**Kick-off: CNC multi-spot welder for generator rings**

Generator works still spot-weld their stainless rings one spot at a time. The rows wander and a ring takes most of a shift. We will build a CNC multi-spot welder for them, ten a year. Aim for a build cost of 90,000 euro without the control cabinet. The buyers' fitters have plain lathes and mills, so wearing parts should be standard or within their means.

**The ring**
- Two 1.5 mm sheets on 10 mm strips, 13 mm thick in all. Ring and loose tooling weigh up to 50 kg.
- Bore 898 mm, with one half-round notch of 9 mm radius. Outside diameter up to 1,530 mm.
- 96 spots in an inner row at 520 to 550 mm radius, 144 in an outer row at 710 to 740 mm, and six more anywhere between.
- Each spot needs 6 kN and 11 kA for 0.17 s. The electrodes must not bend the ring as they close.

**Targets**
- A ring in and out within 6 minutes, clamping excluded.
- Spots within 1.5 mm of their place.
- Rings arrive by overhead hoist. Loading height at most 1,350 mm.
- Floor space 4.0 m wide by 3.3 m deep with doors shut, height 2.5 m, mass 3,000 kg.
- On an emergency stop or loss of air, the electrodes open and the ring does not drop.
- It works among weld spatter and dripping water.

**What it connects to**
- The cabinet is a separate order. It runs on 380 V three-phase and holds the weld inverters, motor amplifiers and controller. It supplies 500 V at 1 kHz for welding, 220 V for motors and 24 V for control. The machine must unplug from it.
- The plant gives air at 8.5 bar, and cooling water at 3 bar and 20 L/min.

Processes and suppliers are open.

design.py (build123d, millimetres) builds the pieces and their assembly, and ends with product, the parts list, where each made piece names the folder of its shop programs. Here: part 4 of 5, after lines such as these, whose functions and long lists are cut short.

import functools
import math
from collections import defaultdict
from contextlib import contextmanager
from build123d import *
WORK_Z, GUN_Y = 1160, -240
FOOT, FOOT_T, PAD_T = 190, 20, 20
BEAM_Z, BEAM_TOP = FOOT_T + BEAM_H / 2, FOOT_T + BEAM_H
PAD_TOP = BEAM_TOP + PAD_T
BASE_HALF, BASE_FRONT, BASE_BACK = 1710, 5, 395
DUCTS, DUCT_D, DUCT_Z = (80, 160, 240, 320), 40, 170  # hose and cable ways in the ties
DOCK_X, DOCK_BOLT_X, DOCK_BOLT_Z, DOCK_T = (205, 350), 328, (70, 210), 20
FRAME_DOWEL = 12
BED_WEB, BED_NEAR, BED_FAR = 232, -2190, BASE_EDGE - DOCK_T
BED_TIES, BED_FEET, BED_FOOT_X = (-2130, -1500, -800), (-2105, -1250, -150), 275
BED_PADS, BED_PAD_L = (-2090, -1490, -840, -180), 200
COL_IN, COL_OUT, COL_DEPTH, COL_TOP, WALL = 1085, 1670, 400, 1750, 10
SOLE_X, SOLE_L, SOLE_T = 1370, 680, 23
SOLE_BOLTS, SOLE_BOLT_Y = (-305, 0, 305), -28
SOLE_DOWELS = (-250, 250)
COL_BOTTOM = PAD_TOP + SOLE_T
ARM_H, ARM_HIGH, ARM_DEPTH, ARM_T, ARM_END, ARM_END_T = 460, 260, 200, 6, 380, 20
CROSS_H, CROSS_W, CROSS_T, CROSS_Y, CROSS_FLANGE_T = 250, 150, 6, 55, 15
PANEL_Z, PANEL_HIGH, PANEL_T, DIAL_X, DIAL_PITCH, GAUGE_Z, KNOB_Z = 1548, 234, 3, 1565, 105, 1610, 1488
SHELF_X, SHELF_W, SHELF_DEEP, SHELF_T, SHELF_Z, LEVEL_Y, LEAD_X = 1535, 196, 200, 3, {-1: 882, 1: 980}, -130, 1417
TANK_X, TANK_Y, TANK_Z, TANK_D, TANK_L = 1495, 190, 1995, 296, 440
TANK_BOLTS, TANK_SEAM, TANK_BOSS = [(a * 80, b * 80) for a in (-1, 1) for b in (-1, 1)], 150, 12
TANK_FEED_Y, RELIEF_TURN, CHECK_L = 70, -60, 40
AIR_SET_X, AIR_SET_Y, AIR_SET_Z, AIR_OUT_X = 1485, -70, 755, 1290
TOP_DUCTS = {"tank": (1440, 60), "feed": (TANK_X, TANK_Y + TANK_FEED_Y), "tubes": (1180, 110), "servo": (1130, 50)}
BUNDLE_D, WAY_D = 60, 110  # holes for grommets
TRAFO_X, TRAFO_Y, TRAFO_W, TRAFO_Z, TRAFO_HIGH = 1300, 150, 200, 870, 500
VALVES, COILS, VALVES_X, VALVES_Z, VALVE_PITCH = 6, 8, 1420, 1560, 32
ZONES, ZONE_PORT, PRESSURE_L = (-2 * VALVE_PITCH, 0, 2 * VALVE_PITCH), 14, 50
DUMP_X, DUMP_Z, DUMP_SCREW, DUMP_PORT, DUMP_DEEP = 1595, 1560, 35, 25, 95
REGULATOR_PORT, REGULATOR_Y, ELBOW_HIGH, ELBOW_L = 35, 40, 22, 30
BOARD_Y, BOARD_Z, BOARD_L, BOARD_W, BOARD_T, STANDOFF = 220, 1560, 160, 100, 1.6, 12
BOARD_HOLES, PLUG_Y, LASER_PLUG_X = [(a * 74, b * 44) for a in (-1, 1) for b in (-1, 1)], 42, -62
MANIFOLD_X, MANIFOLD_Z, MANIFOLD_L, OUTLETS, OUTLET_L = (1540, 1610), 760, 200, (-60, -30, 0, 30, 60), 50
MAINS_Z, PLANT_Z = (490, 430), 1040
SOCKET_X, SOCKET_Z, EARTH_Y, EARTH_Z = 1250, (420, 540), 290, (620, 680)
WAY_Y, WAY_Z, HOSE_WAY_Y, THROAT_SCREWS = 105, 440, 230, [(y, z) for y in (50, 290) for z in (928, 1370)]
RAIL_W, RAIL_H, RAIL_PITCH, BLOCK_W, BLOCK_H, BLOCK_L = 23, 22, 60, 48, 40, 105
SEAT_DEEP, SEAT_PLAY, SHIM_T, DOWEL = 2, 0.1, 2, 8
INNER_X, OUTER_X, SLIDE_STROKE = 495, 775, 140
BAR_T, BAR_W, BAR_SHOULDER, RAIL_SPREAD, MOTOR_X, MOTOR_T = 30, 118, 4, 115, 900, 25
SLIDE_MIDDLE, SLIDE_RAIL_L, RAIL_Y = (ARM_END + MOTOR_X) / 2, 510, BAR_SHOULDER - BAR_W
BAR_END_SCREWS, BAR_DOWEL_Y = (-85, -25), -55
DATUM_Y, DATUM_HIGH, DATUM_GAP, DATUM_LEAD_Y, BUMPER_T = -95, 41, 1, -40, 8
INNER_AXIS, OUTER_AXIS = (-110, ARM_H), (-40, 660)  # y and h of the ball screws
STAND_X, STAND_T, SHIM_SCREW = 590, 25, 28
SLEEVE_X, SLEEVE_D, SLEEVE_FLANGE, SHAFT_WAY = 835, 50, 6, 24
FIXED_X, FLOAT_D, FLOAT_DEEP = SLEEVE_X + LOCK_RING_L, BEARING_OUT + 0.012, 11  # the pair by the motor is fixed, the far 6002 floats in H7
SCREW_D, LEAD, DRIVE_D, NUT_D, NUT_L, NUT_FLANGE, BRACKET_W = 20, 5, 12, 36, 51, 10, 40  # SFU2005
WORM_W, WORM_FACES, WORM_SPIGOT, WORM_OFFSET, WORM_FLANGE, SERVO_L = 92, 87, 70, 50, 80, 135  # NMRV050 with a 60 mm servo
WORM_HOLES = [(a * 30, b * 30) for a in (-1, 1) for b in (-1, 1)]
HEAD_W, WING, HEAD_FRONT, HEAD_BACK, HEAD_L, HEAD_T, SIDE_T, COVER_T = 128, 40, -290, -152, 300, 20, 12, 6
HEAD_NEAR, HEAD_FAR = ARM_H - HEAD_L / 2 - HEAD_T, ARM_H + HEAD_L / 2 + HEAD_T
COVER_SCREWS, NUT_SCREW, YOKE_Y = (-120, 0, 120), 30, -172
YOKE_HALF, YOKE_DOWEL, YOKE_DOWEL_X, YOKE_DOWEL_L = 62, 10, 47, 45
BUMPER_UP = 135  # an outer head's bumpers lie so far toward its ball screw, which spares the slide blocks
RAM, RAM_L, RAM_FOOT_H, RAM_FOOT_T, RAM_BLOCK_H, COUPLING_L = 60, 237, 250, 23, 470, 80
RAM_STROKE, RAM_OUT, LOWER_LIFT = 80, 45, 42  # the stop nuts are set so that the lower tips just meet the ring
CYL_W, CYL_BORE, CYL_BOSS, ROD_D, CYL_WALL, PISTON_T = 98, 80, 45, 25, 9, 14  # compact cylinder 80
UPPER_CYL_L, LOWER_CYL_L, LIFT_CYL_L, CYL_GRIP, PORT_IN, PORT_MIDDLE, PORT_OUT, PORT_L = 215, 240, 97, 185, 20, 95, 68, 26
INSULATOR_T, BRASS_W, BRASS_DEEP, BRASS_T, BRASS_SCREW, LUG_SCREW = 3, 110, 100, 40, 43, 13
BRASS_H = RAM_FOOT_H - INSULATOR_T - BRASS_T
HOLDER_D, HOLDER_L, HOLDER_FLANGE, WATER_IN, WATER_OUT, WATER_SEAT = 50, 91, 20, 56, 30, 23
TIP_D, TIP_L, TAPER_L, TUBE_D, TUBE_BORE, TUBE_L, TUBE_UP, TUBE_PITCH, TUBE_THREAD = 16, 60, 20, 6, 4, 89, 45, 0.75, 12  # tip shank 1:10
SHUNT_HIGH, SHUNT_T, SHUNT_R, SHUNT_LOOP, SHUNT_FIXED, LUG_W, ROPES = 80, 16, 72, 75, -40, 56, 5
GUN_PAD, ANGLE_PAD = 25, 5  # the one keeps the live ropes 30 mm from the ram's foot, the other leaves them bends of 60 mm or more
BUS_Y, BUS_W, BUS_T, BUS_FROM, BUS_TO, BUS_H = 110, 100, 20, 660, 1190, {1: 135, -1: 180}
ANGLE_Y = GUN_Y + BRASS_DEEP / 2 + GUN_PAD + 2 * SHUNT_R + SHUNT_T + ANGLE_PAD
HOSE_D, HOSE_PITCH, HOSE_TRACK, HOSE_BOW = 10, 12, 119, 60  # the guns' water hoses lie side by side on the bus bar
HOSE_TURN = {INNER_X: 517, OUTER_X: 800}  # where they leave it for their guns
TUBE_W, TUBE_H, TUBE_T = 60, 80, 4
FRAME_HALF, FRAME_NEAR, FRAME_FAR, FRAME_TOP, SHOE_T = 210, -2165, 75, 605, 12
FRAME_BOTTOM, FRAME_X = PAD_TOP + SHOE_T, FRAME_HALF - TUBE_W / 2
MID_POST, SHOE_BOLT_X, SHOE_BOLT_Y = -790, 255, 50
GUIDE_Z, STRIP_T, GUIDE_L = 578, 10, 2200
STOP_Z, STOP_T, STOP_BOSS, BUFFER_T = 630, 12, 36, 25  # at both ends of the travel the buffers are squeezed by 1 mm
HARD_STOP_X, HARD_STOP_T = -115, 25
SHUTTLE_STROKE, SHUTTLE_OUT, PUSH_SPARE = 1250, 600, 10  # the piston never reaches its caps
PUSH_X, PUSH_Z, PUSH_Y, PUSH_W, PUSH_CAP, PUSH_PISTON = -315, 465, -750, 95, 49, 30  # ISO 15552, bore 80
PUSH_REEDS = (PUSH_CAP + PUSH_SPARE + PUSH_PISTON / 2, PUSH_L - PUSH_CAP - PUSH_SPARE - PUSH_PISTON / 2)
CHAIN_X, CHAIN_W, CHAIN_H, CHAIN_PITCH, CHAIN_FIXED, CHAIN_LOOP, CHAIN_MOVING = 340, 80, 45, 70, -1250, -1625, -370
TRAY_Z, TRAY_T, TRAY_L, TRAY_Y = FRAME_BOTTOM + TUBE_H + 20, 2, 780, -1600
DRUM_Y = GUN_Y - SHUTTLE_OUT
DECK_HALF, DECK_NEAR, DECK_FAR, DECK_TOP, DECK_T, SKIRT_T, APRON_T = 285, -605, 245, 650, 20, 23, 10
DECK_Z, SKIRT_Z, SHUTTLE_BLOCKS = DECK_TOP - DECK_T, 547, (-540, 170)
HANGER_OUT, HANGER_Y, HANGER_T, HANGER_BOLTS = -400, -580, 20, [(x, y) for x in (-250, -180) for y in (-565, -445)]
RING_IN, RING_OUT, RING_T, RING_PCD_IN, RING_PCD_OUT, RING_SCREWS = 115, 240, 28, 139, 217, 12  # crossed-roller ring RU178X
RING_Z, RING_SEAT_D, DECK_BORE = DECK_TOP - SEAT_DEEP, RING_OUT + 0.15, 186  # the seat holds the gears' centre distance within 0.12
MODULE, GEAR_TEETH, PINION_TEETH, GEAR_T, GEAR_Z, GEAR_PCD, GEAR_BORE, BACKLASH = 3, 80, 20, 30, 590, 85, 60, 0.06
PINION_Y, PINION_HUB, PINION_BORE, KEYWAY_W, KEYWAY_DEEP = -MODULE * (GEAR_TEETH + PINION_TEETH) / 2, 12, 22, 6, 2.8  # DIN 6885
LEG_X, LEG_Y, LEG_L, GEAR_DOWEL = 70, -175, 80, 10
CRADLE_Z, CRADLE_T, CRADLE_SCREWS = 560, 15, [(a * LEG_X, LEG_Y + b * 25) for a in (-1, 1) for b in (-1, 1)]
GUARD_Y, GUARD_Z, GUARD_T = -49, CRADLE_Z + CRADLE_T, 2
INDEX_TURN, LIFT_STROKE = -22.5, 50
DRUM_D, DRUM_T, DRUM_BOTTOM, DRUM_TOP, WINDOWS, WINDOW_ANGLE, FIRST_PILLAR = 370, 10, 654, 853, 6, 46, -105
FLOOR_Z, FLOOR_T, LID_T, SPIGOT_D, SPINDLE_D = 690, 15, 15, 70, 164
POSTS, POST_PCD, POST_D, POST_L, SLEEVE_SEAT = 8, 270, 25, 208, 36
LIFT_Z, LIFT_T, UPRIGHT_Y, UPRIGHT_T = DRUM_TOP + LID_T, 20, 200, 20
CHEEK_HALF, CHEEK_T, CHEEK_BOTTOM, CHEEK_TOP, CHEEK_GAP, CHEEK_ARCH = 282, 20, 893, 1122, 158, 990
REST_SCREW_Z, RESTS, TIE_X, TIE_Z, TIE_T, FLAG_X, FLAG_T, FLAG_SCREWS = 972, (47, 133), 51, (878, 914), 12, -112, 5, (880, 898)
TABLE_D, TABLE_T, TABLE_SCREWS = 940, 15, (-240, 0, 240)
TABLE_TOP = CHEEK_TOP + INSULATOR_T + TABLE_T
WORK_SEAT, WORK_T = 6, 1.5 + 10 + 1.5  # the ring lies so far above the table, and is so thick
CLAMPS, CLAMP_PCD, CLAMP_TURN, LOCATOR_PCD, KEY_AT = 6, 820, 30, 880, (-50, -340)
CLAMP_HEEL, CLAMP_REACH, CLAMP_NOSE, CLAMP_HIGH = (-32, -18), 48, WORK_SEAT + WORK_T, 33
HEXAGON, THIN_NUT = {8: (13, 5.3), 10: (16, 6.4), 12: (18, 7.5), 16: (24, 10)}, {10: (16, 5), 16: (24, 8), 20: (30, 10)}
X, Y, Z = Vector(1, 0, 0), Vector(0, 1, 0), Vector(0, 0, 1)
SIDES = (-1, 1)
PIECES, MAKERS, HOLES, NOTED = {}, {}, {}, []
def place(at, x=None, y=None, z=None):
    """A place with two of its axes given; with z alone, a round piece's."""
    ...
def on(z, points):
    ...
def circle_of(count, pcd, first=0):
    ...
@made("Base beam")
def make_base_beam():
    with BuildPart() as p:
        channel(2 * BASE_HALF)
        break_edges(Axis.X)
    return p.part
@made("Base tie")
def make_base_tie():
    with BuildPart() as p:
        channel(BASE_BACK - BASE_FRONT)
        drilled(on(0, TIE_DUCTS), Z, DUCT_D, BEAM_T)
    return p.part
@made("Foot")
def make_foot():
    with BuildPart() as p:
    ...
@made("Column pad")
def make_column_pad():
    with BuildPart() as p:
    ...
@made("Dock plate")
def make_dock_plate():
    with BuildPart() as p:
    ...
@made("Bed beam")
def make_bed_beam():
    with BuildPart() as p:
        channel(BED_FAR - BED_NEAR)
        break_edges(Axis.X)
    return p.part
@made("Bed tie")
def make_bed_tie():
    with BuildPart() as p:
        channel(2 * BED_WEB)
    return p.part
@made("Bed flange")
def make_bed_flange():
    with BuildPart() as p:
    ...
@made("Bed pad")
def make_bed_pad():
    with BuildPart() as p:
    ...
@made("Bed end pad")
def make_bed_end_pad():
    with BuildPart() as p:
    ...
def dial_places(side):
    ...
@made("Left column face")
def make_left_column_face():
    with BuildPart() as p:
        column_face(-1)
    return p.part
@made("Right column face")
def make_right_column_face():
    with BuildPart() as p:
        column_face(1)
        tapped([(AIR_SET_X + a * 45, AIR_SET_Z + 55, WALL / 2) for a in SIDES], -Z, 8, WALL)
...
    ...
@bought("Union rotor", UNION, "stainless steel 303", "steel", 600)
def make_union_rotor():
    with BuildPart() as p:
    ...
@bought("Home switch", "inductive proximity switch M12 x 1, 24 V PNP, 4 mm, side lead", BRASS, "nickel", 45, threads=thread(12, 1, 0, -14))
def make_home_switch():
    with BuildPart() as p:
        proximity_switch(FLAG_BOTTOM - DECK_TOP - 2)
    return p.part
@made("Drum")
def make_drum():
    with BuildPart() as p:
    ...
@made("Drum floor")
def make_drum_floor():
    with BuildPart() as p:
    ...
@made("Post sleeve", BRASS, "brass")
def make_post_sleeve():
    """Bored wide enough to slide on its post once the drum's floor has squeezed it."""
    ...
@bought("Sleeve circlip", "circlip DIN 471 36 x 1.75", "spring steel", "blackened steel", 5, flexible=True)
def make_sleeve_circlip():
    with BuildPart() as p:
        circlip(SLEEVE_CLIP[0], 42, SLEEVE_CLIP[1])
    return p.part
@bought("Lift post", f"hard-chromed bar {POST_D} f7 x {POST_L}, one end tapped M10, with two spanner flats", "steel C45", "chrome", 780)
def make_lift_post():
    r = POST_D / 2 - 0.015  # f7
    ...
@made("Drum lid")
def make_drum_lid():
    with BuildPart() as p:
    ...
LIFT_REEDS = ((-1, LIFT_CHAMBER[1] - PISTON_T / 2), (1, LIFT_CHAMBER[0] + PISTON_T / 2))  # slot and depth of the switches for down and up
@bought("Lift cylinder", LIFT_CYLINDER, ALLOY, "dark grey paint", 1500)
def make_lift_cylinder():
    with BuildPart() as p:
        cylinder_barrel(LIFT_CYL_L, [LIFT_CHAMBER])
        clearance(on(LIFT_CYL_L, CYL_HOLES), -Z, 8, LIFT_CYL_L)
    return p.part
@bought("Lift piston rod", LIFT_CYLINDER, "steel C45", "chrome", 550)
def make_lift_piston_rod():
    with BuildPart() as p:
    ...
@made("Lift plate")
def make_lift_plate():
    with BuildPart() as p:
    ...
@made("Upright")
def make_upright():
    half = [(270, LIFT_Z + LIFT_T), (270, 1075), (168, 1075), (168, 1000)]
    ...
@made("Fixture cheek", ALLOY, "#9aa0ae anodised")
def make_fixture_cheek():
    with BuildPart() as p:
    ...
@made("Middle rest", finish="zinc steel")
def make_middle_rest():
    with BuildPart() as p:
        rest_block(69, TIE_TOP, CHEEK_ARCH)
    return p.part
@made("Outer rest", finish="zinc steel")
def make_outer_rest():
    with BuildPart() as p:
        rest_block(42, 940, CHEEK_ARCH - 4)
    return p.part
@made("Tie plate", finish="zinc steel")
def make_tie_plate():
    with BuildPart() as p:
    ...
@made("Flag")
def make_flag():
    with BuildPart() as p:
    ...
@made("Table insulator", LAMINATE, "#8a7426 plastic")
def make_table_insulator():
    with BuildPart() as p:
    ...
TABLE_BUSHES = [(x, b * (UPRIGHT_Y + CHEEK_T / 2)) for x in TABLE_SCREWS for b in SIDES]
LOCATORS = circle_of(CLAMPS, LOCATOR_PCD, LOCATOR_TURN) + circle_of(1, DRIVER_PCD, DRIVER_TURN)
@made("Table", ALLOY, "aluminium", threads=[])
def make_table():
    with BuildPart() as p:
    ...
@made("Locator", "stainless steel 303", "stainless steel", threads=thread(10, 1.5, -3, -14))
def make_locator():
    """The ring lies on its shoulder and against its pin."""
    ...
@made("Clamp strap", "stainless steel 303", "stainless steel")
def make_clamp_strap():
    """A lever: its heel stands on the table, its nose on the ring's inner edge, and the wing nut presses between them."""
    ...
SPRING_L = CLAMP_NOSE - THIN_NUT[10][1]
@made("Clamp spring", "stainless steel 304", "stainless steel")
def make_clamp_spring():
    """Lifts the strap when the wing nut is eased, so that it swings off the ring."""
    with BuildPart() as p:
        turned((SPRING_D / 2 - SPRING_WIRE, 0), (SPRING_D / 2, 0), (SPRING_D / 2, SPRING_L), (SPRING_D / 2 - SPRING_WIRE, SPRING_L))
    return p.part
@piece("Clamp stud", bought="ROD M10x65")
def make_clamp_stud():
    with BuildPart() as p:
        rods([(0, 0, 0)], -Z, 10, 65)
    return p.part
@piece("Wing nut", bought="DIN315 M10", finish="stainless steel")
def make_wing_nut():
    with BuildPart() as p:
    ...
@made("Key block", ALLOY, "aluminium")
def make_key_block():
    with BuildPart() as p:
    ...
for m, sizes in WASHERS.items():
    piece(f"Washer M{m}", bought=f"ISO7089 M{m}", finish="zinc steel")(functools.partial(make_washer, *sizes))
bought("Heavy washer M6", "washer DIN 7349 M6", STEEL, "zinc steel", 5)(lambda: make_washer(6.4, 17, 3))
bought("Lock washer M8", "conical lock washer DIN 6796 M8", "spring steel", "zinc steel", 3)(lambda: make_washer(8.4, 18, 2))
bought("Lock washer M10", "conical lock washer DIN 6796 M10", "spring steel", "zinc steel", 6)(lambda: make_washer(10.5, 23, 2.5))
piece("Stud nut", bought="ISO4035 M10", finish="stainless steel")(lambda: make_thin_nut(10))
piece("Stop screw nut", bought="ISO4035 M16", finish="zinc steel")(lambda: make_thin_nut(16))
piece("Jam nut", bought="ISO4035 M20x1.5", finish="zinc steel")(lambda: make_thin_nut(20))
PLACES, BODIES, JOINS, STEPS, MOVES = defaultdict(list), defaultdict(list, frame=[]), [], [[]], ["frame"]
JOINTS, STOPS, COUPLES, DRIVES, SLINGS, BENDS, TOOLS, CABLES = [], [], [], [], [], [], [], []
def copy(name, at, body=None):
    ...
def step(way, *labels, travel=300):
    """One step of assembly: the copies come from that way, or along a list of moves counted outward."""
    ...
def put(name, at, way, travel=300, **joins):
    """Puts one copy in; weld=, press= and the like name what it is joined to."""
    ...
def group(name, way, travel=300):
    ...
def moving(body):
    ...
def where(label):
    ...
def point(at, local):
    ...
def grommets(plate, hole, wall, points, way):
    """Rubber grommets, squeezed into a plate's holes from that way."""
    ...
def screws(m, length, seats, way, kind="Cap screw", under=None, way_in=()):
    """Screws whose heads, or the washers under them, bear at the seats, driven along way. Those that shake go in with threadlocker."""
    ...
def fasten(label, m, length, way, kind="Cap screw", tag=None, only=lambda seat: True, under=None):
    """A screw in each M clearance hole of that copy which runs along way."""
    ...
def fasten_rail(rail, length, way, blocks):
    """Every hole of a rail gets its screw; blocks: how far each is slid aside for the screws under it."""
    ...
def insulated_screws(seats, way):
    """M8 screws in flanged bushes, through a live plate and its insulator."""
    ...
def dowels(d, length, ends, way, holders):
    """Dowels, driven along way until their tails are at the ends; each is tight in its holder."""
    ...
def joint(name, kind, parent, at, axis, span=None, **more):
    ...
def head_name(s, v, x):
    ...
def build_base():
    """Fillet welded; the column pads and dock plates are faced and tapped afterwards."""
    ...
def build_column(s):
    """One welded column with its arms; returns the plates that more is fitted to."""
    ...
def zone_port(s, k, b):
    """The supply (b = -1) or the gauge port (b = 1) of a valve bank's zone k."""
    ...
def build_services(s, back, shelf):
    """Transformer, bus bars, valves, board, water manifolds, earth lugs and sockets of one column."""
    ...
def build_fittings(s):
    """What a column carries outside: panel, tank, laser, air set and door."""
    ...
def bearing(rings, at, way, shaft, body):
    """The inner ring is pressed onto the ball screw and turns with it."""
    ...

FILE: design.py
def build_slides(s, v):
    """The two servo slides of one arm: rails, ball screws, motor plate and gear motors."""
    out, up = s * X, v * Z
    at = lambda x, y, h: Vector(s * x, y, WORK_Z + v * h)
    axes = {head_name(s, v, x): (x, *axis) for x, axis in ((INNER_X, INNER_AXIS), (OUTER_X, OUTER_AXIS))}
    for b in SIDES:
        on_rail = lambda x: place(at(x, RAIL_Y, ARM_H + b * RAIL_SPREAD), x=out, z=-Y)
        rail, *blocks = step(-Y, copy("Slide rail", on_rail(SLIDE_MIDDLE)), *[copy("Slide block", on_rail(x), head + " slide") for head, (x, _, _) in axes.items()])
        fasten_rail(rail, 25, Y, {block: a * out * SLIDE_STROKE for block, a in zip(blocks, (1, -1))})
    far_bar = ARM_H + RAIL_SPREAD
    for x, b in ((INNER_X, -1), (OUTER_X, 1)):  # each sees the edge of its nut's bracket or yoke at zero
        put("Datum switch", place(at(DATUM_X[x], DATUM_Y, far_bar + b * BAR_T / 2), y=-Y, z=b * up), b * up, 30)
    put("Screw shim", place(at(STAND_X - STAND_T / 2, OUTER_AXIS[0], far_bar + (BAR_T + SHIM_T) / 2), x=Y, z=up), up, 30)
    fasten(put("Bearing stand", place(at(STAND_X - STAND_T / 2, *OUTER_AXIS), y=up, z=out), -Y), 8, 110, -up)
    shafts, brackets = {}, {}
    for (head, (x, y, h)), start, name in zip(axes.items(), (ARM_END, STAND_X), ("Inner ball screw", "Outer ball screw")):
        with group(head + " ball screw", [out * 20, -Y * 300]), moving(head + " slide"):
            shaft, nut = step(out, copy(name, place(at(0, y, h), y=-Y, z=out), head + " screw"),
                              copy("Ball nut", place(at(x + BRACKET_W / 2, y, h), y=Y, z=out)))
            brackets[head] = put("Nut bracket", place(at(x, y, h), y=Y, z=out), -out) if x == INNER_X else put("Nut yoke", place(at(x, y, h), x=out, y=Y), -out)
            fasten(nut, 6, 20, -out)
            bearing("Bearing {} ring", place(at(start, y, h), z=-out), -out, shaft, head + " screw")
        shafts[head], way = shaft, (1 if x == INNER_X else -1)
        joint(head + " slide", "slide", "frame", at(x, RAIL_Y - RAIL_H / 2, ARM_H), way * out, (0, SLIDE_STROKE))
        joint(head + " screw", "hinge", "frame", at(SLEEVE_X, y, h), out)
        COUPLES.append({"follows": head + " screw", "drive": head + " slide", "ratio": -way * 360 / LEAD, "between": [shaft, nut], "unit": True})
    off_the_shaft = lambda x: [out * (DRIVE_END + 2 - x), -Y * 300]
    plate = put("Motor plate", place(at(MOTOR_X + MOTOR_T / 2, 0, 0), x=Y, y=up), off_the_shaft(MOTOR_X))
    fasten(plate, 10, 45, -out)
    dowels(DOWEL, 40, [at(MOTOR_X + MOTOR_T, BAR_DOWEL_Y, ARM_H + b * RAIL_SPREAD) for b in SIDES], -out, [plate, plate])
    for head, (_, y, h) in reversed(axes.items()):
        axial = lambda x: place(at(x, y, h), y=Y, z=out)
        with group(head + " fixed bearing", off_the_shaft(SLEEVE_X)):
            put("Bearing sleeve", axial(SLEEVE_X), out)
            bearing("Thrust pair {}", axial(FIXED_X), -out, shafts[head], head + " screw")
            put("Lock ring", axial(SLEEVE_X), -out, 20)
        with moving(head + " screw"):
            put("Bearing nut", axial(LOCK_X), off_the_shaft(LOCK_X))
            put("Drive key", place(at(KEY_X, y, h), y=-Y, z=out), -Y, press=shafts[head])
        unit = place(at(WORM_X, y, h), x=up, y=-Y)
        case, output, _ = step(off_the_shaft(WORM_X - WORM_W / 2), copy("Worm case", unit), copy("Worm output", unit, head + " screw"),
                               copy("Slide servo", place(at(WORM_X, y - WORM_OFFSET, h + WORM_FLANGE), x=out, z=up)))
        for a, b in reversed(WORM_HOLES):
            screws(8, 40, [at(MOTOR_X, y + a, h + b)], out, way_in=[up * b / 3, -Y * 300])
        # The amplifier holds the motor to half of its rated torque: 5.7 kN, a third of what the thrust pair bears.
        DRIVES.append({"joint": head + " slide", "by": [case, output], "rated": 5700, "peak": 5700, "speed": 25})
    return brackets


UPPER_CLOSE = WORK_Z + BRASS_H - HOLDER_L - TIP_L - (TABLE_TOP + WORK_SEAT + WORK_T)


def reed_places(v):
    """Slot and height of a gun's two switches: open in front, on the work behind."""
    return (-1, HEAD_FAR + TANDEM[0][1] - PISTON_T / 2), (1, HEAD_FAR + TANDEM[1][1] - PISTON_T / 2 - (UPPER_CLOSE if v > 0 else LOWER_LIFT))


def build_head(s, v, x, bracket, angle):
    """One head: housing, ram, cylinder, electrode and shunt."""
    head = head_name(s, v, x)
    wing, up, drop = (-s if x == INNER_X else s) * X, v * Z, RAM_OUT * (v > 0)
    at = lambda u, y, h: Vector(s * x, y, WORK_Z + v * h) + wing * u
    axial = lambda h: place(at(0, GUN_Y, h), y=Y, z=up)
    winged = lambda h: place(at(0, GUN_Y, h), x=wing, z=up)
    slide, ram, lug_h = head + " slide", head + " ram", BRASS_H + BRASS_T / 2 - drop
    with moving(slide):
        with group(head + " housing", -Y):
            back = put("Head back", place(at(0, HEAD_BACK - HEAD_T / 2, ARM_H), x=wing, z=-Y), -Y)
            sides = [put("Head side", place(at(a * (HEAD_W - SIDE_T) / 2, 0, ARM_H), x=up, y=Y), -Y, weld=back) for a in SIDES]
            plate = put("Cylinder plate", place(at(0, 0, HEAD_FAR - HEAD_T / 2), x=wing, y=Y), up, weld=(back, *sides))
            put("Throat plate", place(at(0, 0, HEAD_NEAR + HEAD_T / 2), x=wing, y=Y), -up, weld=(back, *sides))
            for u, way in ((HEAD_W / 2 + WING, wing), (-HEAD_W / 2, -wing))[:1 if x == INNER_X else 2]:  # toward the arm's ends, and between the heads
                put("Head bumper", place(at(u, HEAD_BACK - HEAD_T / 2, ARM_H + BUMPER_UP * (x == OUTER_X)), z=way), way, 30)
        fasten(back, 6, 16, Y)
        if x == INNER_X:
            fasten(back, 8, 25, Y)
        else:
            put("Screw shim", place(at(0, YOKE_Y, HEAD_FAR + SHIM_T / 2), y=Y, z=up), -Y)
            fasten(bracket, 8, 75, -up)
            # Once the ball screw runs free, the holes for the dowels that take its thrust are reamed through yoke and plate.
            # The dowels go in with threadlocker, as those of a lower head hang.
            pins = [copy("Pull dowel", place(at(a * YOKE_DOWEL_X, YOKE_Y, HEAD_FAR - HEAD_T), z=up)) for a in SIDES]
            JOINS.extend([pin, plate, "press"] for pin in step(up, *pins, travel=80))
        on_rail = lambda h: place(at(0, HEAD_BACK - HEAD_T + SEAT_DEEP, h), x=up, z=-Y)
        rail, guide = step(-Y, copy("Ram rail", on_rail(ARM_H)), copy("Ram block", on_rail(RAM_BLOCK_H - drop), ram))
        fasten_rail(rail, 25, Y, {guide: up * (100 if drop else -RAM_STROKE)})
    with moving(ram):
        with group(head + " gun", -Y):
            bar = put("Ram", axial(RAM_FOOT_H + RAM_FOOT_T - drop), up)
            put("Ram foot", axial(RAM_FOOT_H + RAM_FOOT_T / 2 - drop), -up, weld=bar)
            put("Ram insulator", axial(RAM_FOOT_H - INSULATOR_T / 2 - drop), -up)
            brass = put("Brass block", axial(BRASS_H - drop), -up)
            insulated_screws([at(a * BRASS_SCREW, GUN_Y, BRASS_H + BRASS_SUNK - drop) for a in SIDES], up)
            for a in SIDES:
                put("Blanking plug", place(at(a * BRASS_SCREW, GUN_Y, BRASS_H - drop), z=up), -up, 20, press=brass)
            fasten(put("Gun lug", place(at(0, GUN_Y + BRASS_DEEP / 2, lug_h), x=wing, y=Y), Y), 8, 60, -Y, under="Lock washer")
            put("Floating joint", axial(RAM_TOP - drop), up, 40)
            mouth = BRASS_H - HOLDER_L - drop
            holder = put("Electrode holder", winged(mouth), -up)
            fasten(holder, 8, 35, up)
            put("Water tube", axial(mouth + TUBE_UP - TUBE_L), -up)
            put("Electrode tip", axial(mouth), -up, press=holder)
            step(wing, *[copy("Water fitting", place(at(WATER_SEAT, GUN_Y, mouth + z), z=wing)) for z in (WATER_IN, WATER_OUT)], travel=30)
        fasten(bar, 6, 70, Y, under="Heavy washer")
    with moving(slide):
        kind, setting = "Upper" if v > 0 else "Lower", head + " stop nut"
        with group(head + " cylinder", [up * (70 + drop), -Y * 300]):
            stop_nut = [copy("Stop nut", axial(HEAD_FAR + STOP_NUT_Z), setting)] if v < 0 else []
            barrel, rod, *_ = step(up, copy(kind + " cylinder", winged(HEAD_FAR)), copy(kind + " piston rod", winged(HEAD_FAR - drop), ram), *stop_nut)
            step(-up, copy("Jam nut", axial(COUPLING_TOP - drop), ram), travel=40)
        fasten(barrel, 8, CYL_GRIP + 15, -up)
        for b, h in reed_places(v):
            put("Reed switch", place(at(0, GUN_Y + b * (CYL_W / 2 - 5), h), y=-b * Y, z=up), b * Y, 30, clamp=barrel)
        fasten(put("Head cover", place(at(0, HEAD_FRONT + COVER_T / 2, ARM_H), y=up, z=-Y), -Y), 4, 16, Y, "Countersunk screw")
    put("Shunt lug", place(at(SHUNT_FIXED, ANGLE_Y, lug_h), x=wing, y=-Y), [-up * 100, -wing * 130, -Y * 400])
    fasten(angle, 8, 35, -Y, only=lambda seat: abs(abs(seat.X) - x) < 60, under="Lock washer")
    stroke, turns = (-drop, RAM_STROKE - drop), 360 / STOP_PITCH
    first = {"after": {setting: (RAM_STROKE - LOWER_LIFT) * turns, head_name(s, 1, x) + " ram": -RAM_OUT}} if stop_nut else {}
    joint(ram, "slide", slide, at(0, GUN_Y, ARM_H), -up, stroke, **first)
    if stop_nut:
        joint(setting, "screw", ram, at(0, GUN_Y, HEAD_FAR + STOP_NUT_Z), up, (-360, STOP_NUT_DEEP * turns), pitch=STOP_PITCH, comes_out=True,
              holds_by=[*stop_nut, rod])
    STOPS.extend({"joint": ram, "at": end, "between": [rod, barrel]} for end in stroke)
    # A lower ram, at 8 bar, stays on its stop nut against the upper one, at 6.3 bar, so the ring isn't bent.
    DRIVES.append({"joint": ram, "by": [barrel, rod], "rated": 6000 if v > 0 else 7200, "peak": 7600, "speed": 200})


def build_bed():
    """The welded bed, the welded guide frame on it, and the shuttle's rails, buffers and cylinder."""
    level = lambda s, y, z: place((0, y, z), x=s * X, y=Y)
    with group("bed", -Y):
        flange = put("Bed flange", place((0, BED_FAR + DOCK_T / 2, 0), x=X, y=Z), Y)
        beams = [put("Bed beam", place((s * BED_WEB, (BED_NEAR + BED_FAR) / 2, BEAM_Z), x=Y, z=s * X), -Y, weld=flange) for s in SIDES]
        ties = [put("Bed tie", place((0, y, BEAM_Z), x=X, z=-Y), Z, weld=beams) for y in BED_TIES]
        put("Bed end pad", place((0, BED_PADS[0], BEAM_TOP + PAD_T / 2)), Z, weld=(*beams, ties[0]))
        for s, beam in zip(SIDES, beams):
            for y in BED_FEET:
                put("Foot", place((s * BED_FOOT_X, y, FOOT_T / 2), x=s * X, y=Y), -Z, weld=beam)
            for y in BED_PADS[1:]:
                put("Bed pad", level(s, y, BEAM_TOP + PAD_T / 2), Z, weld=beam)
    fasten(flange, 12, 40, Y, "Hex bolt")
    low, high, posts, lows, highs, shoes, bosses = FRAME_BOTTOM + TUBE_H / 2, FRAME_TOP - TUBE_H / 2, {}, [], [], [], []
    with group("guide frame", -Y, 2600):
        for s in SIDES:
            with group(("left" if s < 0 else "right") + " side frame", s * X):
                lows.append(put("Frame rail", place((s * FRAME_X, FRAME_MIDDLE, low), x=Y, z=Z), Z))
                posts[s] = [put("Frame post", place((s * FRAME_X, y, (low + high) / 2), x=Z, y=-s * X), Z, weld=lows[-1])
                            for y in (FRAME_NEAR + TUBE_H / 2, MID_POST, FRAME_FAR - TUBE_H / 2)]
                highs.append(put("Frame rail", place((s * FRAME_X, FRAME_MIDDLE, high), x=Y, z=Z), Z, weld=posts[s]))
                put("Rail strip", place((s * FRAME_HALF, FRAME_MIDDLE, GUIDE_Z), x=s * Y, y=Z), s * X, weld=highs[-1])
                shoes += [put("Frame shoe", level(s, y, PAD_TOP + SHOE_T / 2), -Z, weld=lows[-1]) for y in BED_PADS]
                for end, way in ((FRAME_NEAR, -Y), (FRAME_FAR, Y)):
                    at = Vector(s * FRAME_X, end, 0)
                    with group(f"stop post {len(bosses) + 1}", way):
                        plate = put("Stop plate", place(at + way * STOP_T / 2, x=X, y=Z), way)
                        for a in SIDES:
                            put("Stop rib", place(at + way * STOP_T + X * a * 18, x=way, y=Z), way, weld=plate)
                        bosses.append((put("Stop boss", place(at + Z * STOP_Z, z=-way), -way, weld=plate), -way))
                    JOINS.extend([plate, rail, "weld"] for rail in (lows[-1], highs[-1]))
            if s < 0:
                ties = [(put("Frame tie", place((0, y, z), x=X, z=Z), X, weld=rails[0]), rails) for z, rails,
                        ys in ((low, lows, (-1450, MID_POST)), (high, highs, ()))
                        for y in (FRAME_NEAR + TUBE_W / 2, *ys, FRAME_FAR - TUBE_W / 2)]
        JOINS.extend([tie, rails[1], "weld"] for tie, rails in ties)
        put("Stop block", place((HARD_STOP_X, FRAME_FAR - HARD_STOP_T / 2 - 2 * TUBE_T, 0), x=X, y=Z), Z, weld=ties[-1][0])
        shelf = put("Mount shelf", place((0, 0, PUSH_Z - MOUNT_HALF - PAD_T / 2), x=X, y=Y), -X, weld=posts[-1][1])
        mount = put("Cylinder mount", place((0, PUSH_Y - MOUNT_T / 2, 0), x=X, y=Z), -X, weld=(shelf, posts[-1][1]))
        put("Cylinder rest", place((0, FRAME_FAR - TUBE_H / 2, 0), x=X, y=Z), -X, weld=posts[-1][2])
        for b in SIDES:
            put("Tray arm", level(1, TRAY_Y + b * TRAY_ARM, TRAY_Z - PAD_T / 2), X, weld=lows[1])
        buffers = [put("Buffer", where(boss) * Pos(0, 0, STOP_BOSS), way, 40) for boss, way in bosses]
        with group("stop screw", -Y, 60):
            stop = screws(16, 45, [Vector(HARD_STOP_X, GUN_Y + DECK_FAR + APRON_T + HEXAGON[16][1], STOP_Z)], Y, "Hex bolt")
            put("Stop screw nut", place((HARD_STOP_X, FRAME_FAR - HARD_STOP_T - 2 * TUBE_T, STOP_Z), z=-Y), Y, 40)
        for s in SIDES:
            on_rail = lambda y: place((s * (FRAME_HALF + STRIP_T), y, GUIDE_Z), x=Y, z=s * X)
            rail, *blocks = step(s * X, copy("Shuttle rail", on_rail(FRAME_MIDDLE)),
                                 *[copy("Shuttle block", on_rail(DRUM_Y + y), "shuttle") for y in SHUTTLE_BLOCKS])
            fasten_rail(rail, 20, -s * X, dict.fromkeys(blocks, Y * 2 * BLOCK_L))
        at = place((PUSH_X, PUSH_Y, PUSH_Z), x=-X, z=Y)
        barrel, rod = step(Y, copy("Shuttle cylinder", at), copy("Shuttle piston rod", at * Pos(0, 0, -SHUTTLE_OUT), "shuttle"), travel=1600)
        fasten(mount, 10, 30, Y)
        for z in PUSH_REEDS:
            put("Reed switch", place((PUSH_X - PUSH_W / 2 + 5, PUSH_Y + z, PUSH_Z), y=X, z=Y), -X, clamp=barrel)
    for shoe in shoes:
        fasten(shoe, 12, 30, -Z, "Hex bolt")
    DRIVES.append({"joint": "shuttle", "by": [barrel, rod], "rated": 2700, "peak": 3000, "speed": 250})
    return buffers, stop

def build_carriage(buffers, stop):
    """The carriage with its index drive and drum, lowered onto the blocks; then the hanger and the chain."""
    axis = Vector(0, DRUM_Y, 0)
    level = lambda z: place(axis + Z * z, x=X, y=Y)
    turning = lambda z: Pos(axis) * Rot(0, 0, INDEX_TURN) * Pos(0, 0, z)
    with moving("shuttle"), group("carriage", Z, 500):
        deck = put("Deck", level(DECK_Z + DECK_T / 2), Z)
        skirts = [put("Skirt", place(axis + X * s * (DECK_HALF - SKIRT_T / 2), x=Y, y=Z), -Z, weld=deck) for s in SIDES]
        legs = [put("Cradle leg", place(axis + X * s * LEG_X, x=Y, y=Z), -Z, weld=deck) for s in SIDES]
        put("Chain arm", level(DECK_TOP + WALL / 2), Z, weld=deck)
        aprons = []
        for y, way in ((DECK_NEAR, -Y), (DECK_FAR, Y)):
            aprons.append(put("Apron", place(axis + Y * y + way * APRON_T / 2, y=Z, z=way), way))
            fasten(aprons[-1], 8, 20, -way, "Countersunk screw")
        dowels(DOWEL, 24, [axis + Vector(s * LEG_X, LEG_Y, GUARD_Z - 12) for s in SIDES], Z, legs)
        grommets(deck, BUNDLE_D, DECK_T, on(0, [DECK_WAY]), Z)
        outer, inner = step(Z, copy("Table ring outer", level(RING_Z)), copy("Table ring inner", turning(RING_Z), "index"))
        fasten(outer, 8, 35, -Z)
        put("Home switch", place(axis + SWITCH_AT + Z * DECK_TOP, x=X, z=Z), Z)
        with moving("index"):
            put("Spindle", turning(RING_Z + RING_T), Z)
            with group("drum", Z):
                drum = put("Drum", turning(0), Z)
                floor = put("Drum floor", turning(FLOOR_Z + FLOOR_T / 2), -Z, weld=drum)
                for x, y in circle_of(POSTS, POST_PCD):
                    sleeve = put("Post sleeve", turning(FLOOR_Z + FLOOR_T) * Pos(x, y, 0), Z, press=floor)
                    put("Sleeve circlip", turning(FLOOR_Z) * Pos(x, y, 0), -Z, 20, snap=sleeve)
            fasten(inner, 8, 45, Z)
            # Gear and spindle are a marked pair: screwed together on the bench, their dowel hole is reamed through both.
            gear = put("Index gear", turning(GEAR_Z), -Z)
            dowels(GEAR_DOWEL, 40, [point(turning(GEAR_Z + 5), *on(0, GEAR_DOWEL_AT))], Z, [gear])
            fasten(gear, 8, 45, Z)
        at = place(axis + Vector(0, PINION_Y, CRADLE_Z), x=X, z=Z)
        shaft = at * Rot(0, 0, 180 / PINION_TEETH)
        with group("index drive", -Z):
            cradle = put("Cradle", level(CRADLE_Z + CRADLE_T / 2), Z)
            reducer, output, _ = step(-Z, copy("Index reducer", at), copy("Index output", shaft, "pinion"),
                                      copy("Index servo", place(point(at, (0, -75, ELBOW_Z)), x=X, z=-Y)))
            with moving("pinion"):
                pinion = put("Pinion", shaft * Pos(0, 0, SHOULDER_Z), Z)
                inward = -X.rotate(Axis.Z, 180 / PINION_TEETH)
                screws(6, 8, [point(shaft, (PINION_BORE / 2 + 2.5 + 8, 0, SHOULDER_Z + PINION_HUB / 2))], inward, "Set screw")
            fasten(put("Gear guard", level(GUARD_Z) * Pos(0, GUARD_Y, 0), Z), 6, 30, -Z)
        fasten(cradle, 10, 30, Z)
        union, _ = step(-Z, copy("Union body", level(CRADLE_Z)), copy("Union rotor", turning(CRADLE_Z), "index"))
        fasten(union, 6, 20, Z)
    with moving("shuttle"):
        for s, skirt in zip(SIDES, skirts):
            x = s * (DECK_HALF - SKIRT_T - SHIM_T / 2)
            for b, y in zip(SIDES, SHUTTLE_BLOCKS):
                put("Block shim", place(axis + Vector(x, y, GUIDE_Z), x=Y, y=Z), [-Z * 60, b * Y * 1500])
            fasten(skirt, 6, 35, -s * X, under="Heavy washer")
        put("Washer M20", place(axis + Vector(PUSH_X, HANGER_Y + HANGER_T / 2, PUSH_Z), z=Y), -Y, 60)
        with group("hanger", [-Y * 60, Z * 400]):
            top = put("Hanger top", level(DECK_TOP + HANGER_T / 2), Z)
            hanger = put("Hanger", place(axis + Y * HANGER_Y, x=X, y=Z), -Z, weld=top)
            put("Hanger gusset", place(axis + X * (HANGER_OUT + STOP_T / 2 + 6), x=Y, y=Z), -Z, weld=(top, hanger))
        fasten(top, 12, 40, -Z, "Hex bolt")
        sleeve = put("Rod sleeve", place(axis + Vector(PUSH_X, HANGER_Y + HANGER_T / 2, PUSH_Z), x=X, z=-Y), -Y, 60)
        nut = put("Rod nut", where(sleeve) * Pos(0, 0, ROD_SLEEVE_L), -Y, 60)
        screws(6, 16, [point(where(nut), (-26, 0, 12))], X, "Set screw")
    tray = put("Chain tray", place((CHAIN_X, TRAY_Y, TRAY_Z), x=Y, z=Z), X)
    fasten(tray, 6, 12, -Z, only=lambda seat: seat.Y < TRAY_Y)
    chain = put("Cable chain", place((CHAIN_X, 0, 0), x=Y, y=Z), -Y, 1200)
    fasten(chain, 6, 16, -Z, only=lambda seat: seat.Z < CHAIN_LOW, under="Washer")
    with moving("shuttle"):
        fasten(chain, 6, 12, Z, only=lambda seat: seat.Z > CHAIN_HIGH, under="Washer")
    SLINGS.append([chain, "frame", "shuttle"])
    joint("shuttle", "slide", "frame", axis + Z * GUIDE_Z, Y, (SHUTTLE_OUT - SHUTTLE_STROKE, SHUTTLE_OUT))
    joint("index", "hinge", "shuttle", axis + Z * (RING_Z + RING_T / 2), Z, (-180, 180))
    joint("pinion", "hinge", "shuttle", point(at, (0, 0, 0)), Z)
    STOPS.extend({"joint": "shuttle", "at": end, "between": pair} for end,
                 pair in ((SHUTTLE_OUT - SHUTTLE_STROKE, [aprons[0], buffers[0]]), (SHUTTLE_OUT, [aprons[1], stop])))
    BENDS.extend([buffer, apron] for buffer, apron in zip(buffers, aprons * 2))
    COUPLES.append({"follows": "pinion", "drive": "index", "ratio": -GEAR_TEETH / PINION_TEETH, "between": [pinion, gear]})
    DRIVES.append({"joint": "index", "by": [reducer, output], "rated": 230, "peak": 690, "speed": 225, "brake": True})
    return turning


def build_fixture(turning):
    """The lift in the drum, and the fixture and table on it."""
    with moving("index"):
        with group("drum lid", Z):
            lid = put("Drum lid", turning(DRUM_TOP + LID_T / 2), Z)
            at = turning(DRUM_TOP) * Rot(180, 0, 0)
            barrel, rod = step(-Z, copy("Lift cylinder", at), copy("Lift piston rod", at, "lift"))
            fasten(barrel, 8, 110, Z)
            for b, z in LIFT_REEDS:
                slot = at * place((0, b * (CYL_W / 2 - 5), z), y=-b * Y, z=Z)
                put("Reed switch", slot, point(slot, -Y) - slot.position, 30, clamp=barrel)
        fasten(lid, 5, 25, -Z, "Countersunk screw")
    with moving("lift"):
        front = -Y.rotate(Axis.Z, INDEX_TURN)
        facing = lambda b, y, x=0: turning(0) * place((x, -b * y, 0), y=Z, z=-b * Y)
        step(Z, *[copy("Lift post", turning(LIFT_Z) * Pos(x, y, 0)) for x, y in circle_of(POSTS, POST_PCD)])  # the sleeves set them before they are screwed tight
        with group("lift frame", Z):
            plate = put("Lift plate", turning(LIFT_Z + LIFT_T / 2), Z)
            for b in SIDES:
                put("Upright", facing(b, UPRIGHT_Y - UPRIGHT_T / 2), Z, weld=plate)
        fasten(plate, 10, 35, -Z)
        fasten(plate, 16, 40, -Z, "Hex bolt")
        for b in SIDES:
            way = b * front
            tie = put("Tie plate", facing(b, UPRIGHT_Y + TIE_T / 2), way)
            fasten(tie, 8, 16, -way)
            for name, x in zip(("Middle rest", "Outer rest"), RESTS):
                for a in SIDES:
                    fasten(put(name, facing(b, UPRIGHT_Y + TIE_T / 2, a * x), way), 8, 25, -way, "Countersunk screw")
            fasten(put("Fixture cheek", facing(b, UPRIGHT_Y + CHEEK_T / 2), way), 8, 25, -way)
            put("Table insulator", turning(CHEEK_TOP + INSULATOR_T / 2) * Pos(0, -b * (UPRIGHT_Y + CHEEK_T / 2), 0), Z)
        fasten(put("Flag", facing(1, -FLAG_Y, FLAG_X), front), 5, 16, -front)
        table = put("Table", turning(TABLE_TOP - TABLE_T / 2), [Z * 5, -Y * 900])
        top = turning(TABLE_TOP)
        insulated_screws([point(top, (x, y, 0)) for x, y in TABLE_BUSHES], -Z)
        step(Z, *[copy("Locator", top * Pos(x, y, 0)) for x, y in LOCATORS], travel=30)
        clamps = [top * Rot(0, 0, CLAMP_TURN + 360 * k / CLAMPS) * Pos(CLAMP_PCD / 2, 0, 0) for k in range(CLAMPS)]
        for name, z in (("Clamp stud", 65 - TABLE_T), ("Stud nut", 0), ("Clamp spring", CLAMP_NOSE - SPRING_L), ("Clamp strap", 0), ("Wing nut", CLAMP_HIGH)):
            step(Z, *[copy(name, at * Pos(0, 0, z)) for at in clamps], travel=70)
        fasten(put("Key block", top * Pos(*KEY_AT, 0), Z), 8, 45, -Z)
    joint("lift", "slide", "index", point(top, (0, 0, LIFT_Z - TABLE_TOP)), Z, (0, LIFT_STROKE))
    STOPS.extend({"joint": "lift", "at": end, "between": [rod, barrel]} for end in (0, LIFT_STROKE))
    DRIVES.append({"joint": "lift", "by": [barrel, rod], "rated": 3000, "peak": 3500, "speed": 80})
    TOOLS.append({"on": table, "at": point(top, (0, 0, WORK_SEAT)), "payload_kg": 50})


def build():
    build_base()
    columns = {s: build_column(s) for s in SIDES}
    with group("crossbeam", Z):
        beam = put("Crossbeam", place((0, CROSS_Y, WORK_Z + ARM_H), x=X, z=Z), Z)
        flanges = [put("Crossbeam flange", place((s * (ARM_END - ARM_END_T - CROSS_FLANGE_T / 2), 0, WORK_Z + ARM_H), x=Y, y=Z), s * X, weld=beam)
                   for s in SIDES]
    for s, flange in zip(SIDES, flanges):
        fasten(flange, 10, 35, s * X, "Hex bolt")
    for s, (back, shelf, sole) in columns.items():
        # The column slides up to the crossbeam before its bolts are tight; then its dowel holes are reamed through sole and pad.
        dowels(FRAME_DOWEL, 40, [Vector(s * SOLE_X + x, COL_DEPTH - SOLE_BOLT_Y, COL_BOTTOM) for x in SOLE_DOWELS], -Z, [sole, sole])
        angles = build_services(s, back, shelf)
        for v in SIDES:
            for x, bracket in zip((INNER_X, OUTER_X), build_slides(s, v).values()):
                build_head(s, v, x, bracket, angles[v])
        build_fittings(s)
    build_fixture(build_carriage(*build_bed()))

def copies(name):
    return [at * MAKERS[name]() for at in PLACES[name]]


def parts_list():
    """Every piece that is used; bought units, and pieces that others screw into, list their tapped holes."""
    pieces = {name: dict(PIECES[name]) for name in PLACES}
    for name, entry in pieces.items():
        taps = [{"male": False, "d": h["tap"], "pitch": h["pitch"], "from": h["at"], "to": h["at"] + h["along"] * h["tap_depth"]}
                for h in HOLES[name] if "tap" in h]
        if taps and ("bought" in entry or "threads" in entry):
            entry["threads"] = entry.get("threads", []) + taps
    return pieces


# ---------------------------------------------------------------- cables, hoses and tubes

RED_TUBE, BLUE_HOSE, RED_HOSE = "#e8503a plastic", "#1f6fc4 rubber", "#b02a28 rubber"
BLACK_LEAD, GREY_LEAD, EARTH_WIRE = "black rubber", "dark grey plastic", "#9ab520 plastic"
BACK_IN = COL_DEPTH - WALL
OUTLET_Y = BACK_IN - 50 - OUTLET_L
SHAFT_X, SHAFT_Y = TRAFO_X, 320  # the way past the transformer, through its shelf


def cable(d, finish, *runs):
    """A cable of runs (body, corner, corner, ...). Its corners are rounded, and between two runs it hangs free."""
    through = []
    for body, *corners in runs:
        corners = [Vector(corner) for corner in corners]
        for k, (start, end) in enumerate(zip(corners, corners[1:])):
            way, bend = (end - start).normalized(), min(4 * d, (end - start).length / (1.05 if k in (0, len(corners) - 2) else 2.1))
            through += [[body, start + way * bend * (k > 0), way], [body, end - way * bend * (k < len(corners) - 2), way]]
    CABLES.append({"d": d, "finish": finish, "through": through})


def sided(s, *corners):
    return [Vector(s * x, y, z) for x, y, z in corners]


def valve_port(k, b):
    """From outlet b of valve k, out of the bank."""
    x, z = VALVES_X + (k - 2.5) * VALVE_PITCH, VALVES_Z + b * 14
    return (x, BACK_IN - 83, z), (x, BACK_IN - 140 - 14 * k, z)


def down_the_shaft(k, b, lane, z):
    """From a valve to height z, below the transformer."""
    port, ahead = valve_port(k, b)
    x = SHAFT_X - 54 + 12 * lane
    return port, ahead, (x, ahead[1], ahead[2] - 60), (x, SHAFT_Y, TRAFO_Z + TRAFO_HIGH + 40), (x, SHAFT_Y, z)


def control_pin(k, row=0):
    """From pin k in one of the control socket's three rows, into the column."""
    x, z = SOCKET_X - 44 + 8 * k, SOCKET_Z[1] + 11 * row
    return (x, COL_DEPTH - 30, z), (x, 260, z)


def up_the_wall(k, y, row=0):
    """From the control socket, up the column in front of the bus bars."""
    pin, ahead = control_pin(k, row)
    return pin, ahead, (TOP_DUCTS["servo"][0], y, 760), (TOP_DUCTS["servo"][0], y, TRAFO_Z + TRAFO_HIGH + 50)


def lay_head_lines(s, v, x):
    """Air, switch leads, servo cable, water and shunt of one head."""
    head, inner = head_name(s, v, x), x == INNER_X
    slide, ram, wing, drop = head + " slide", head + " ram", (-s if inner else s) * X, RAM_OUT * (v > 0)
    at = lambda u, y, h: Vector(s * x, y, WORK_Z + v * h) + wing * u
    middle = x + (1 if inner else -1) * SLIDE_STROKE / 2
    length, number = (UPPER_CYL_L if v > 0 else LOWER_CYL_L), 2 * (v < 0) + inner
    crown = HEAD_FAR + length + 45
    duct_x, duct_y = TOP_DUCTS["tubes"]

    def to_the_head(lane, *inside):
        """Out of the column and along the arm."""
        y = duct_y + 11 * (lane - 1) + (16 if inner else -16)
        if v > 0:
            x0, z = duct_x + (10 if inner else -10), COL_TOP + 20
            return "frame", *sided(s, *inside, (x0, duct_y + 12 * (lane - 1), COL_TOP - 90), (x0, duct_y + 12 * (lane - 1), z + 30), (1040, y, z),
                                   (middle + 12 * lane, y, z), (middle + 12 * lane, y, z + 90))
        return "frame", *sided(s, *inside, (1160, y, WAY_Z), (1000, y, WAY_Z), (middle + 12 * lane, y, 330), (middle + 12 * lane, y - 90, 330))

    for lane, (b, h) in enumerate(((-1, PORT_IN), (1, length - PORT_IN))):
        port = at(PORT_OUT, GUN_Y, HEAD_FAR + h + PORT_L) + (v * Z).cross(wing) * b * 14
        feed = valve_port(number, b) if v > 0 else down_the_shaft(number, b, 2 * inner + lane, 620)
        cable(10, RED_TUBE, to_the_head(lane, *feed), (slide, Vector(port.X, port.Y, WORK_Z + v * (crown - 15)), port))
    branch, tee = at(PORT_OUT, GUN_Y, HEAD_FAR + PORT_MIDDLE + PORT_L), port + v * Z * 12
    cable(10, RED_TUBE, (slide, branch, branch + v * Z * 30, Vector(branch.X, branch.Y, tee.Z) + wing * 30, tee))  # the tandem's second piston
    for row, (b, h) in enumerate(reed_places(v)):
        reed, u = at(0, GUN_Y + b * (CYL_W / 2 - 2), h + 14), 42 - 5 * row
        lead = up_the_wall(number, 22 + 4 * number + 8 * row, row) if v > 0 else control_pin(number, row)
        cable(3, GREY_LEAD, to_the_head(2 + 0.3 * row, *lead),
              (slide, at(u, max(GUN_Y + 20, reed.Y + 30), crown - 35), at(u, reed.Y, crown - 35), at(0, reed.Y, crown - 35), reed))

    bar, lane, duct_x = ARM_H + RAIL_SPREAD, 20 + 5 * inner, TOP_DUCTS["servo"][0] + 10
    over = WORK_Z + v * (bar + BAR_T / 2 + 14)
    if v > 0:
        duct_y = TOP_DUCTS["servo"][1] + (3 if inner else -3)
        way = *up_the_wall(4 + number, lane - 8, 1), (duct_x, duct_y, COL_TOP - 60), (duct_x, duct_y, COL_TOP + 30), (COL_IN, lane, over)
    else:
        way = *control_pin(4 + number, 1), (1160, WAY_Y - 25 + 5 * inner, WAY_Z + 25), (1060, WAY_Y - 25 + 5 * inner, WAY_Z + 25), (1040, lane, over)
    under = WORK_Z + v * (bar - BAR_T / 2 - 14)
    datum = [(DATUM_LEAD_Y, over), (DATUM_LEAD_Y, under), (DATUM_Y + 16, under)] if inner else [(DATUM_Y + 16, over)]
    cable(4, GREY_LEAD, ("frame", *sided(s, *way, *[(DATUM_X[x], y, z) for y, z in ((lane, over), *datum)])))

    y, h = INNER_AXIS if inner else OUTER_AXIS
    plug = (WORM_X + 48, y - WORM_OFFSET, WORK_Z + v * (h + WORM_FLANGE + SERVO_L - 48))
    if v > 0:
        duct_x, duct_y = TOP_DUCTS["servo"][0], TOP_DUCTS["servo"][1] + (-6 if inner else 6)
        way = *up_the_wall(4 + number, duct_y - 10), (duct_x, duct_y, COL_TOP - 60), (duct_x, duct_y, COL_TOP + 70), (1085, plug[1], plug[2])
    else:
        way = *control_pin(4 + number), (1160, WAY_Y - 35, WAY_Z + 10 * inner), (1055, WAY_Y - 35, WAY_Z + 10 * inner), (1055, plug[1], plug[2])
    cable(8, BLACK_LEAD, ("frame", *sided(s, *way, plug)))

    for lane, (manifold, z) in enumerate(zip(MANIFOLD_X, (WATER_IN, WATER_OUT))):
        outlet, y, level = MANIFOLD_Z + OUTLETS[number], HOSE_WAY_Y - 27 + 18 * (2 * inner + lane), WORK_Z + v * BUS_H[v]
        rise = 1470 + 12 * number + 50 * lane
        way = (manifold, OUTLET_Y, outlet), (manifold, 250, outlet), (rise, 290, level), (1140, y + 90, level), (1140, y, level)
        # Cable ties hold the hose to bus bar and angle; from the last one it bows freely over the travel of slide and ram
        track, turn, face = HOSE_TRACK + HOSE_PITCH * (2 * inner + lane), HOSE_TURN[x] - HOSE_PITCH * lane, level - v * (BUS_T + HOSE_D) / 2
        way += (1050, y, level), (1000, y, face), (885, track, face), (turn, track, face), (turn, BUS_Y - BUS_W / 2, face)
        fitting = at(WATER_SEAT + 22, GUN_Y, BRASS_H - HOLDER_L - drop + z)
        bow = fitting + wing * HOSE_BOW
        cable(HOSE_D, RED_HOSE, ("frame", *sided(s, *way)), (ram, bow + Y * HOSE_BOW, bow, fitting))

    for k in range(ROPES):
        h, back = BRASS_H + BRASS_T / 2 - drop + (k - ROPES // 2) * SHUNT_HIGH / ROPES, ANGLE_Y - ANGLE_PAD - SHUNT_T / 2
        front = back - 2 * SHUNT_R
        cable(SHUNT_T, "copper", ("frame", at(SHUNT_FIXED + LUG_W / 2, back, h), at(SHUNT_LOOP, back, h)),
              (ram, at(SHUNT_LOOP, front, h), at(LUG_W / 2, front, h)))


def lay_column_lines(s):
    """Current, signals, air and water inside one column."""
    lay = lambda d, finish, *corners: cable(d, finish, ("frame", *sided(s, *corners)))
    box_x, box_z, wall = TRAFO_X + TRAFO_W / 2 + 40, TRAFO_Z + 250, COL_IN + WALL
    for k, (x, y) in enumerate(((-30, 30), (0, -30))):
        lay(18, BLACK_LEAD, (SOCKET_X + x, COL_DEPTH - 30, SOCKET_Z[0]), (SOCKET_X + x, TRAFO_Y + y, SOCKET_Z[0]), (box_x + 90, TRAFO_Y + y, 700),
            (box_x + 90, TRAFO_Y + y, box_z), (box_x, TRAFO_Y + y, box_z))
    lug = wall + 8.5, EARTH_Y, EARTH_Z[0] - 46
    lay(14, EARTH_WIRE, (SOCKET_X + 30, COL_DEPTH - 30, SOCKET_Z[0]), (SOCKET_X + 30, lug[1], SOCKET_Z[0]), (lug[0], lug[1], SOCKET_Z[0]), lug)
    lay(14, EARTH_WIRE, (lug[0], EARTH_Y, EARTH_Z[1] + 46), (lug[0], EARTH_Y, 800), (box_x + 60, 235, 800), (box_x + 60, 235, box_z + 35),
        (box_x + 60, TRAFO_Y, box_z + 35), (box_x, TRAFO_Y, box_z + 35))
    lay(6, GREY_LEAD, *control_pin(8), (box_x + 50, TRAFO_Y, 700), (box_x + 50, TRAFO_Y, box_z - 30), (box_x, TRAFO_Y, box_z - 30))
    face, low, high = wall + STANDOFF + BOARD_T, BOARD_Z - PLUG_Y, BOARD_Z + PLUG_Y
    lay(9, GREY_LEAD, *up_the_wall(9, 28), (face + 50, BOARD_Y, low), (face, BOARD_Y, low))
    lay(9, GREY_LEAD, (face, BOARD_Y, high), (face + 60, BOARD_Y, high), (1220, BACK_IN - 48, VALVES_Z - 60), (VALVES_X - 91, BACK_IN - 48, VALVES_Z - 60))
    level, plug = SHELF_Z[s] + SHELF_T, BOARD_Y + s * LASER_PLUG_X
    lay(4, BLACK_LEAD, (face, plug, high), (face + 40, plug, high), (LEAD_X, 30, 1400), (LEAD_X, 30, level + 6), (LEAD_X, -45, level + 6),
        (1460, -45, level + 128), (SHELF_X - 40, LEVEL_Y + 40, level + 128), (SHELF_X, LEVEL_Y, level + 128))

    duct_x, duct_y = TOP_DUCTS["tank"]
    mouth = TANK_Y - TANK_D / 2 - 28
    lay(16, BLUE_HOSE, (TANK_X, mouth, TANK_Z), (TANK_X, mouth - 55, TANK_Z), (TANK_X - 10, mouth - 55, TANK_Z - 130), (duct_x, duct_y, COL_TOP + 50),
        (duct_x, duct_y, COL_TOP - 70), (DUMP_X, 180, DUMP_Z + DUMP_PORT), (DUMP_X, BACK_IN - DUMP_DEEP, DUMP_Z + DUMP_PORT))
    low, high, mouth = KNOB_Z - REGULATOR_PORT - ELBOW_HIGH, KNOB_Z + REGULATOR_PORT + ELBOW_HIGH, REGULATOR_Y + ELBOW_L
    header = DUMP_X, 170, low
    lay(16, BLUE_HOSE, (DUMP_X, BACK_IN - DUMP_DEEP, DUMP_Z - DUMP_PORT), (DUMP_X, 220, DUMP_Z - DUMP_PORT), header)
    lay(5, GREY_LEAD, *control_pin(8, -1), (1650, 260, 560), (1650, 260, DUMP_Z + 70), (1650, BACK_IN - 35, DUMP_Z + 70), (DUMP_X + 25, BACK_IN - 35, DUMP_Z + 70))
    for k, x in enumerate(dial_places(s)):
        lay(10, BLUE_HOSE, header, (x, 125, low), (x, mouth, low))
        supply, switch, top = zone_port(s, k, -1) + Z * 18, zone_port(s, k, 1) + Z * PRESSURE_L, VALVES_Z + 130
        cable(10, BLUE_HOSE, ("frame", *sided(s, (x, mouth, high), (x, 135, high), (x, 135, top)), (supply.X, supply.Y, top), supply))
        cable(4, GREY_LEAD, ("frame", *sided(s, *control_pin(5 + k, -1), (1215 + 6 * k, 345, 800), (1215 + 6 * k + 25, 345, 840), (1240 + 6 * k, 345, top - 15)),
                             (switch.X, switch.Y, top - 15), switch))
        lay(4, BLUE_HOSE, (x, 80, KNOB_Z), (x, 100, KNOB_Z), (x + 25, 100, high), (x, 100, GAUGE_Z), (x, 42, GAUGE_Z))

    for k, z in enumerate(OUTLETS):
        x, y = MANIFOLD_X[1] - 12, OUTLET_Y + OUTLET_L - 22
        lay(3, GREY_LEAD, *control_pin(k, -1), (x - 14 - 4 * k, y, 600), (x - 14 - 4 * k, y, MANIFOLD_Z + z), (x, y, MANIFOLD_Z + z))
    for manifold, z in zip(MANIFOLD_X, (90, 130)):
        outlet = MANIFOLD_Z + OUTLETS[-1]
        lay(10, RED_HOSE, (manifold, OUTLET_Y, outlet), (manifold, TRAFO_Y, outlet), (manifold, TRAFO_Y, TRAFO_Z + z), (box_x - 15, TRAFO_Y, TRAFO_Z + z))


def lay_mains():
    """Water and air from the right column, where the plant feeds them, through the base to the left one."""
    barb_y, barb_z, port_z = BACK_IN - 32, MANIFOLD_Z - MANIFOLD_L / 2 - 35, TANK_Z - TANK_D / 2 - TANK_BOSS - CHECK_L
    for x, z, y, reach in zip(MANIFOLD_X, MAINS_Z, DUCTS[2:], (1830, 1795)):
        behind = COL_DEPTH + 90, z - 25  # from here the hose rises through its grommet, and bows inside to meet the barb
        cable(22, RED_HOSE, ("frame", (x, barb_y, barb_z), (x, barb_y, 480), (x, y, 330), (x, y, DUCT_Z), (-BASE_HALF - 30, y, DUCT_Z),
                             (-reach, y + 60, 290), (-BASE_HALF - 60, *behind), (-x, *behind), (-x, COL_DEPTH - WALL / 2, z)),
              ("frame", (-x, barb_y - 8, barb_z - 35), (-x, barb_y, barb_z - 18), (-x, barb_y, barb_z)))
    tee = AIR_OUT_X, DUCTS[0], AIR_SET_Z
    to_tank = lambda s: sided(s, (1640, 130, 900), (1640, 130, 1630), (*TOP_DUCTS["feed"], 1660), (*TOP_DUCTS["feed"], port_z))
    cable(16, BLUE_HOSE, ("frame", (AIR_OUT_X, -7, AIR_SET_Z), tee, *to_tank(1)))
    cable(16, BLUE_HOSE, ("frame", (AIR_OUT_X, 15, AIR_SET_Z), (AIR_OUT_X, DUCTS[0], 600), (AIR_OUT_X, DUCTS[0], DUCT_Z), (-1450, DUCTS[0], DUCT_Z),
                          (-1450, DUCTS[0], 600), *to_tank(-1)))
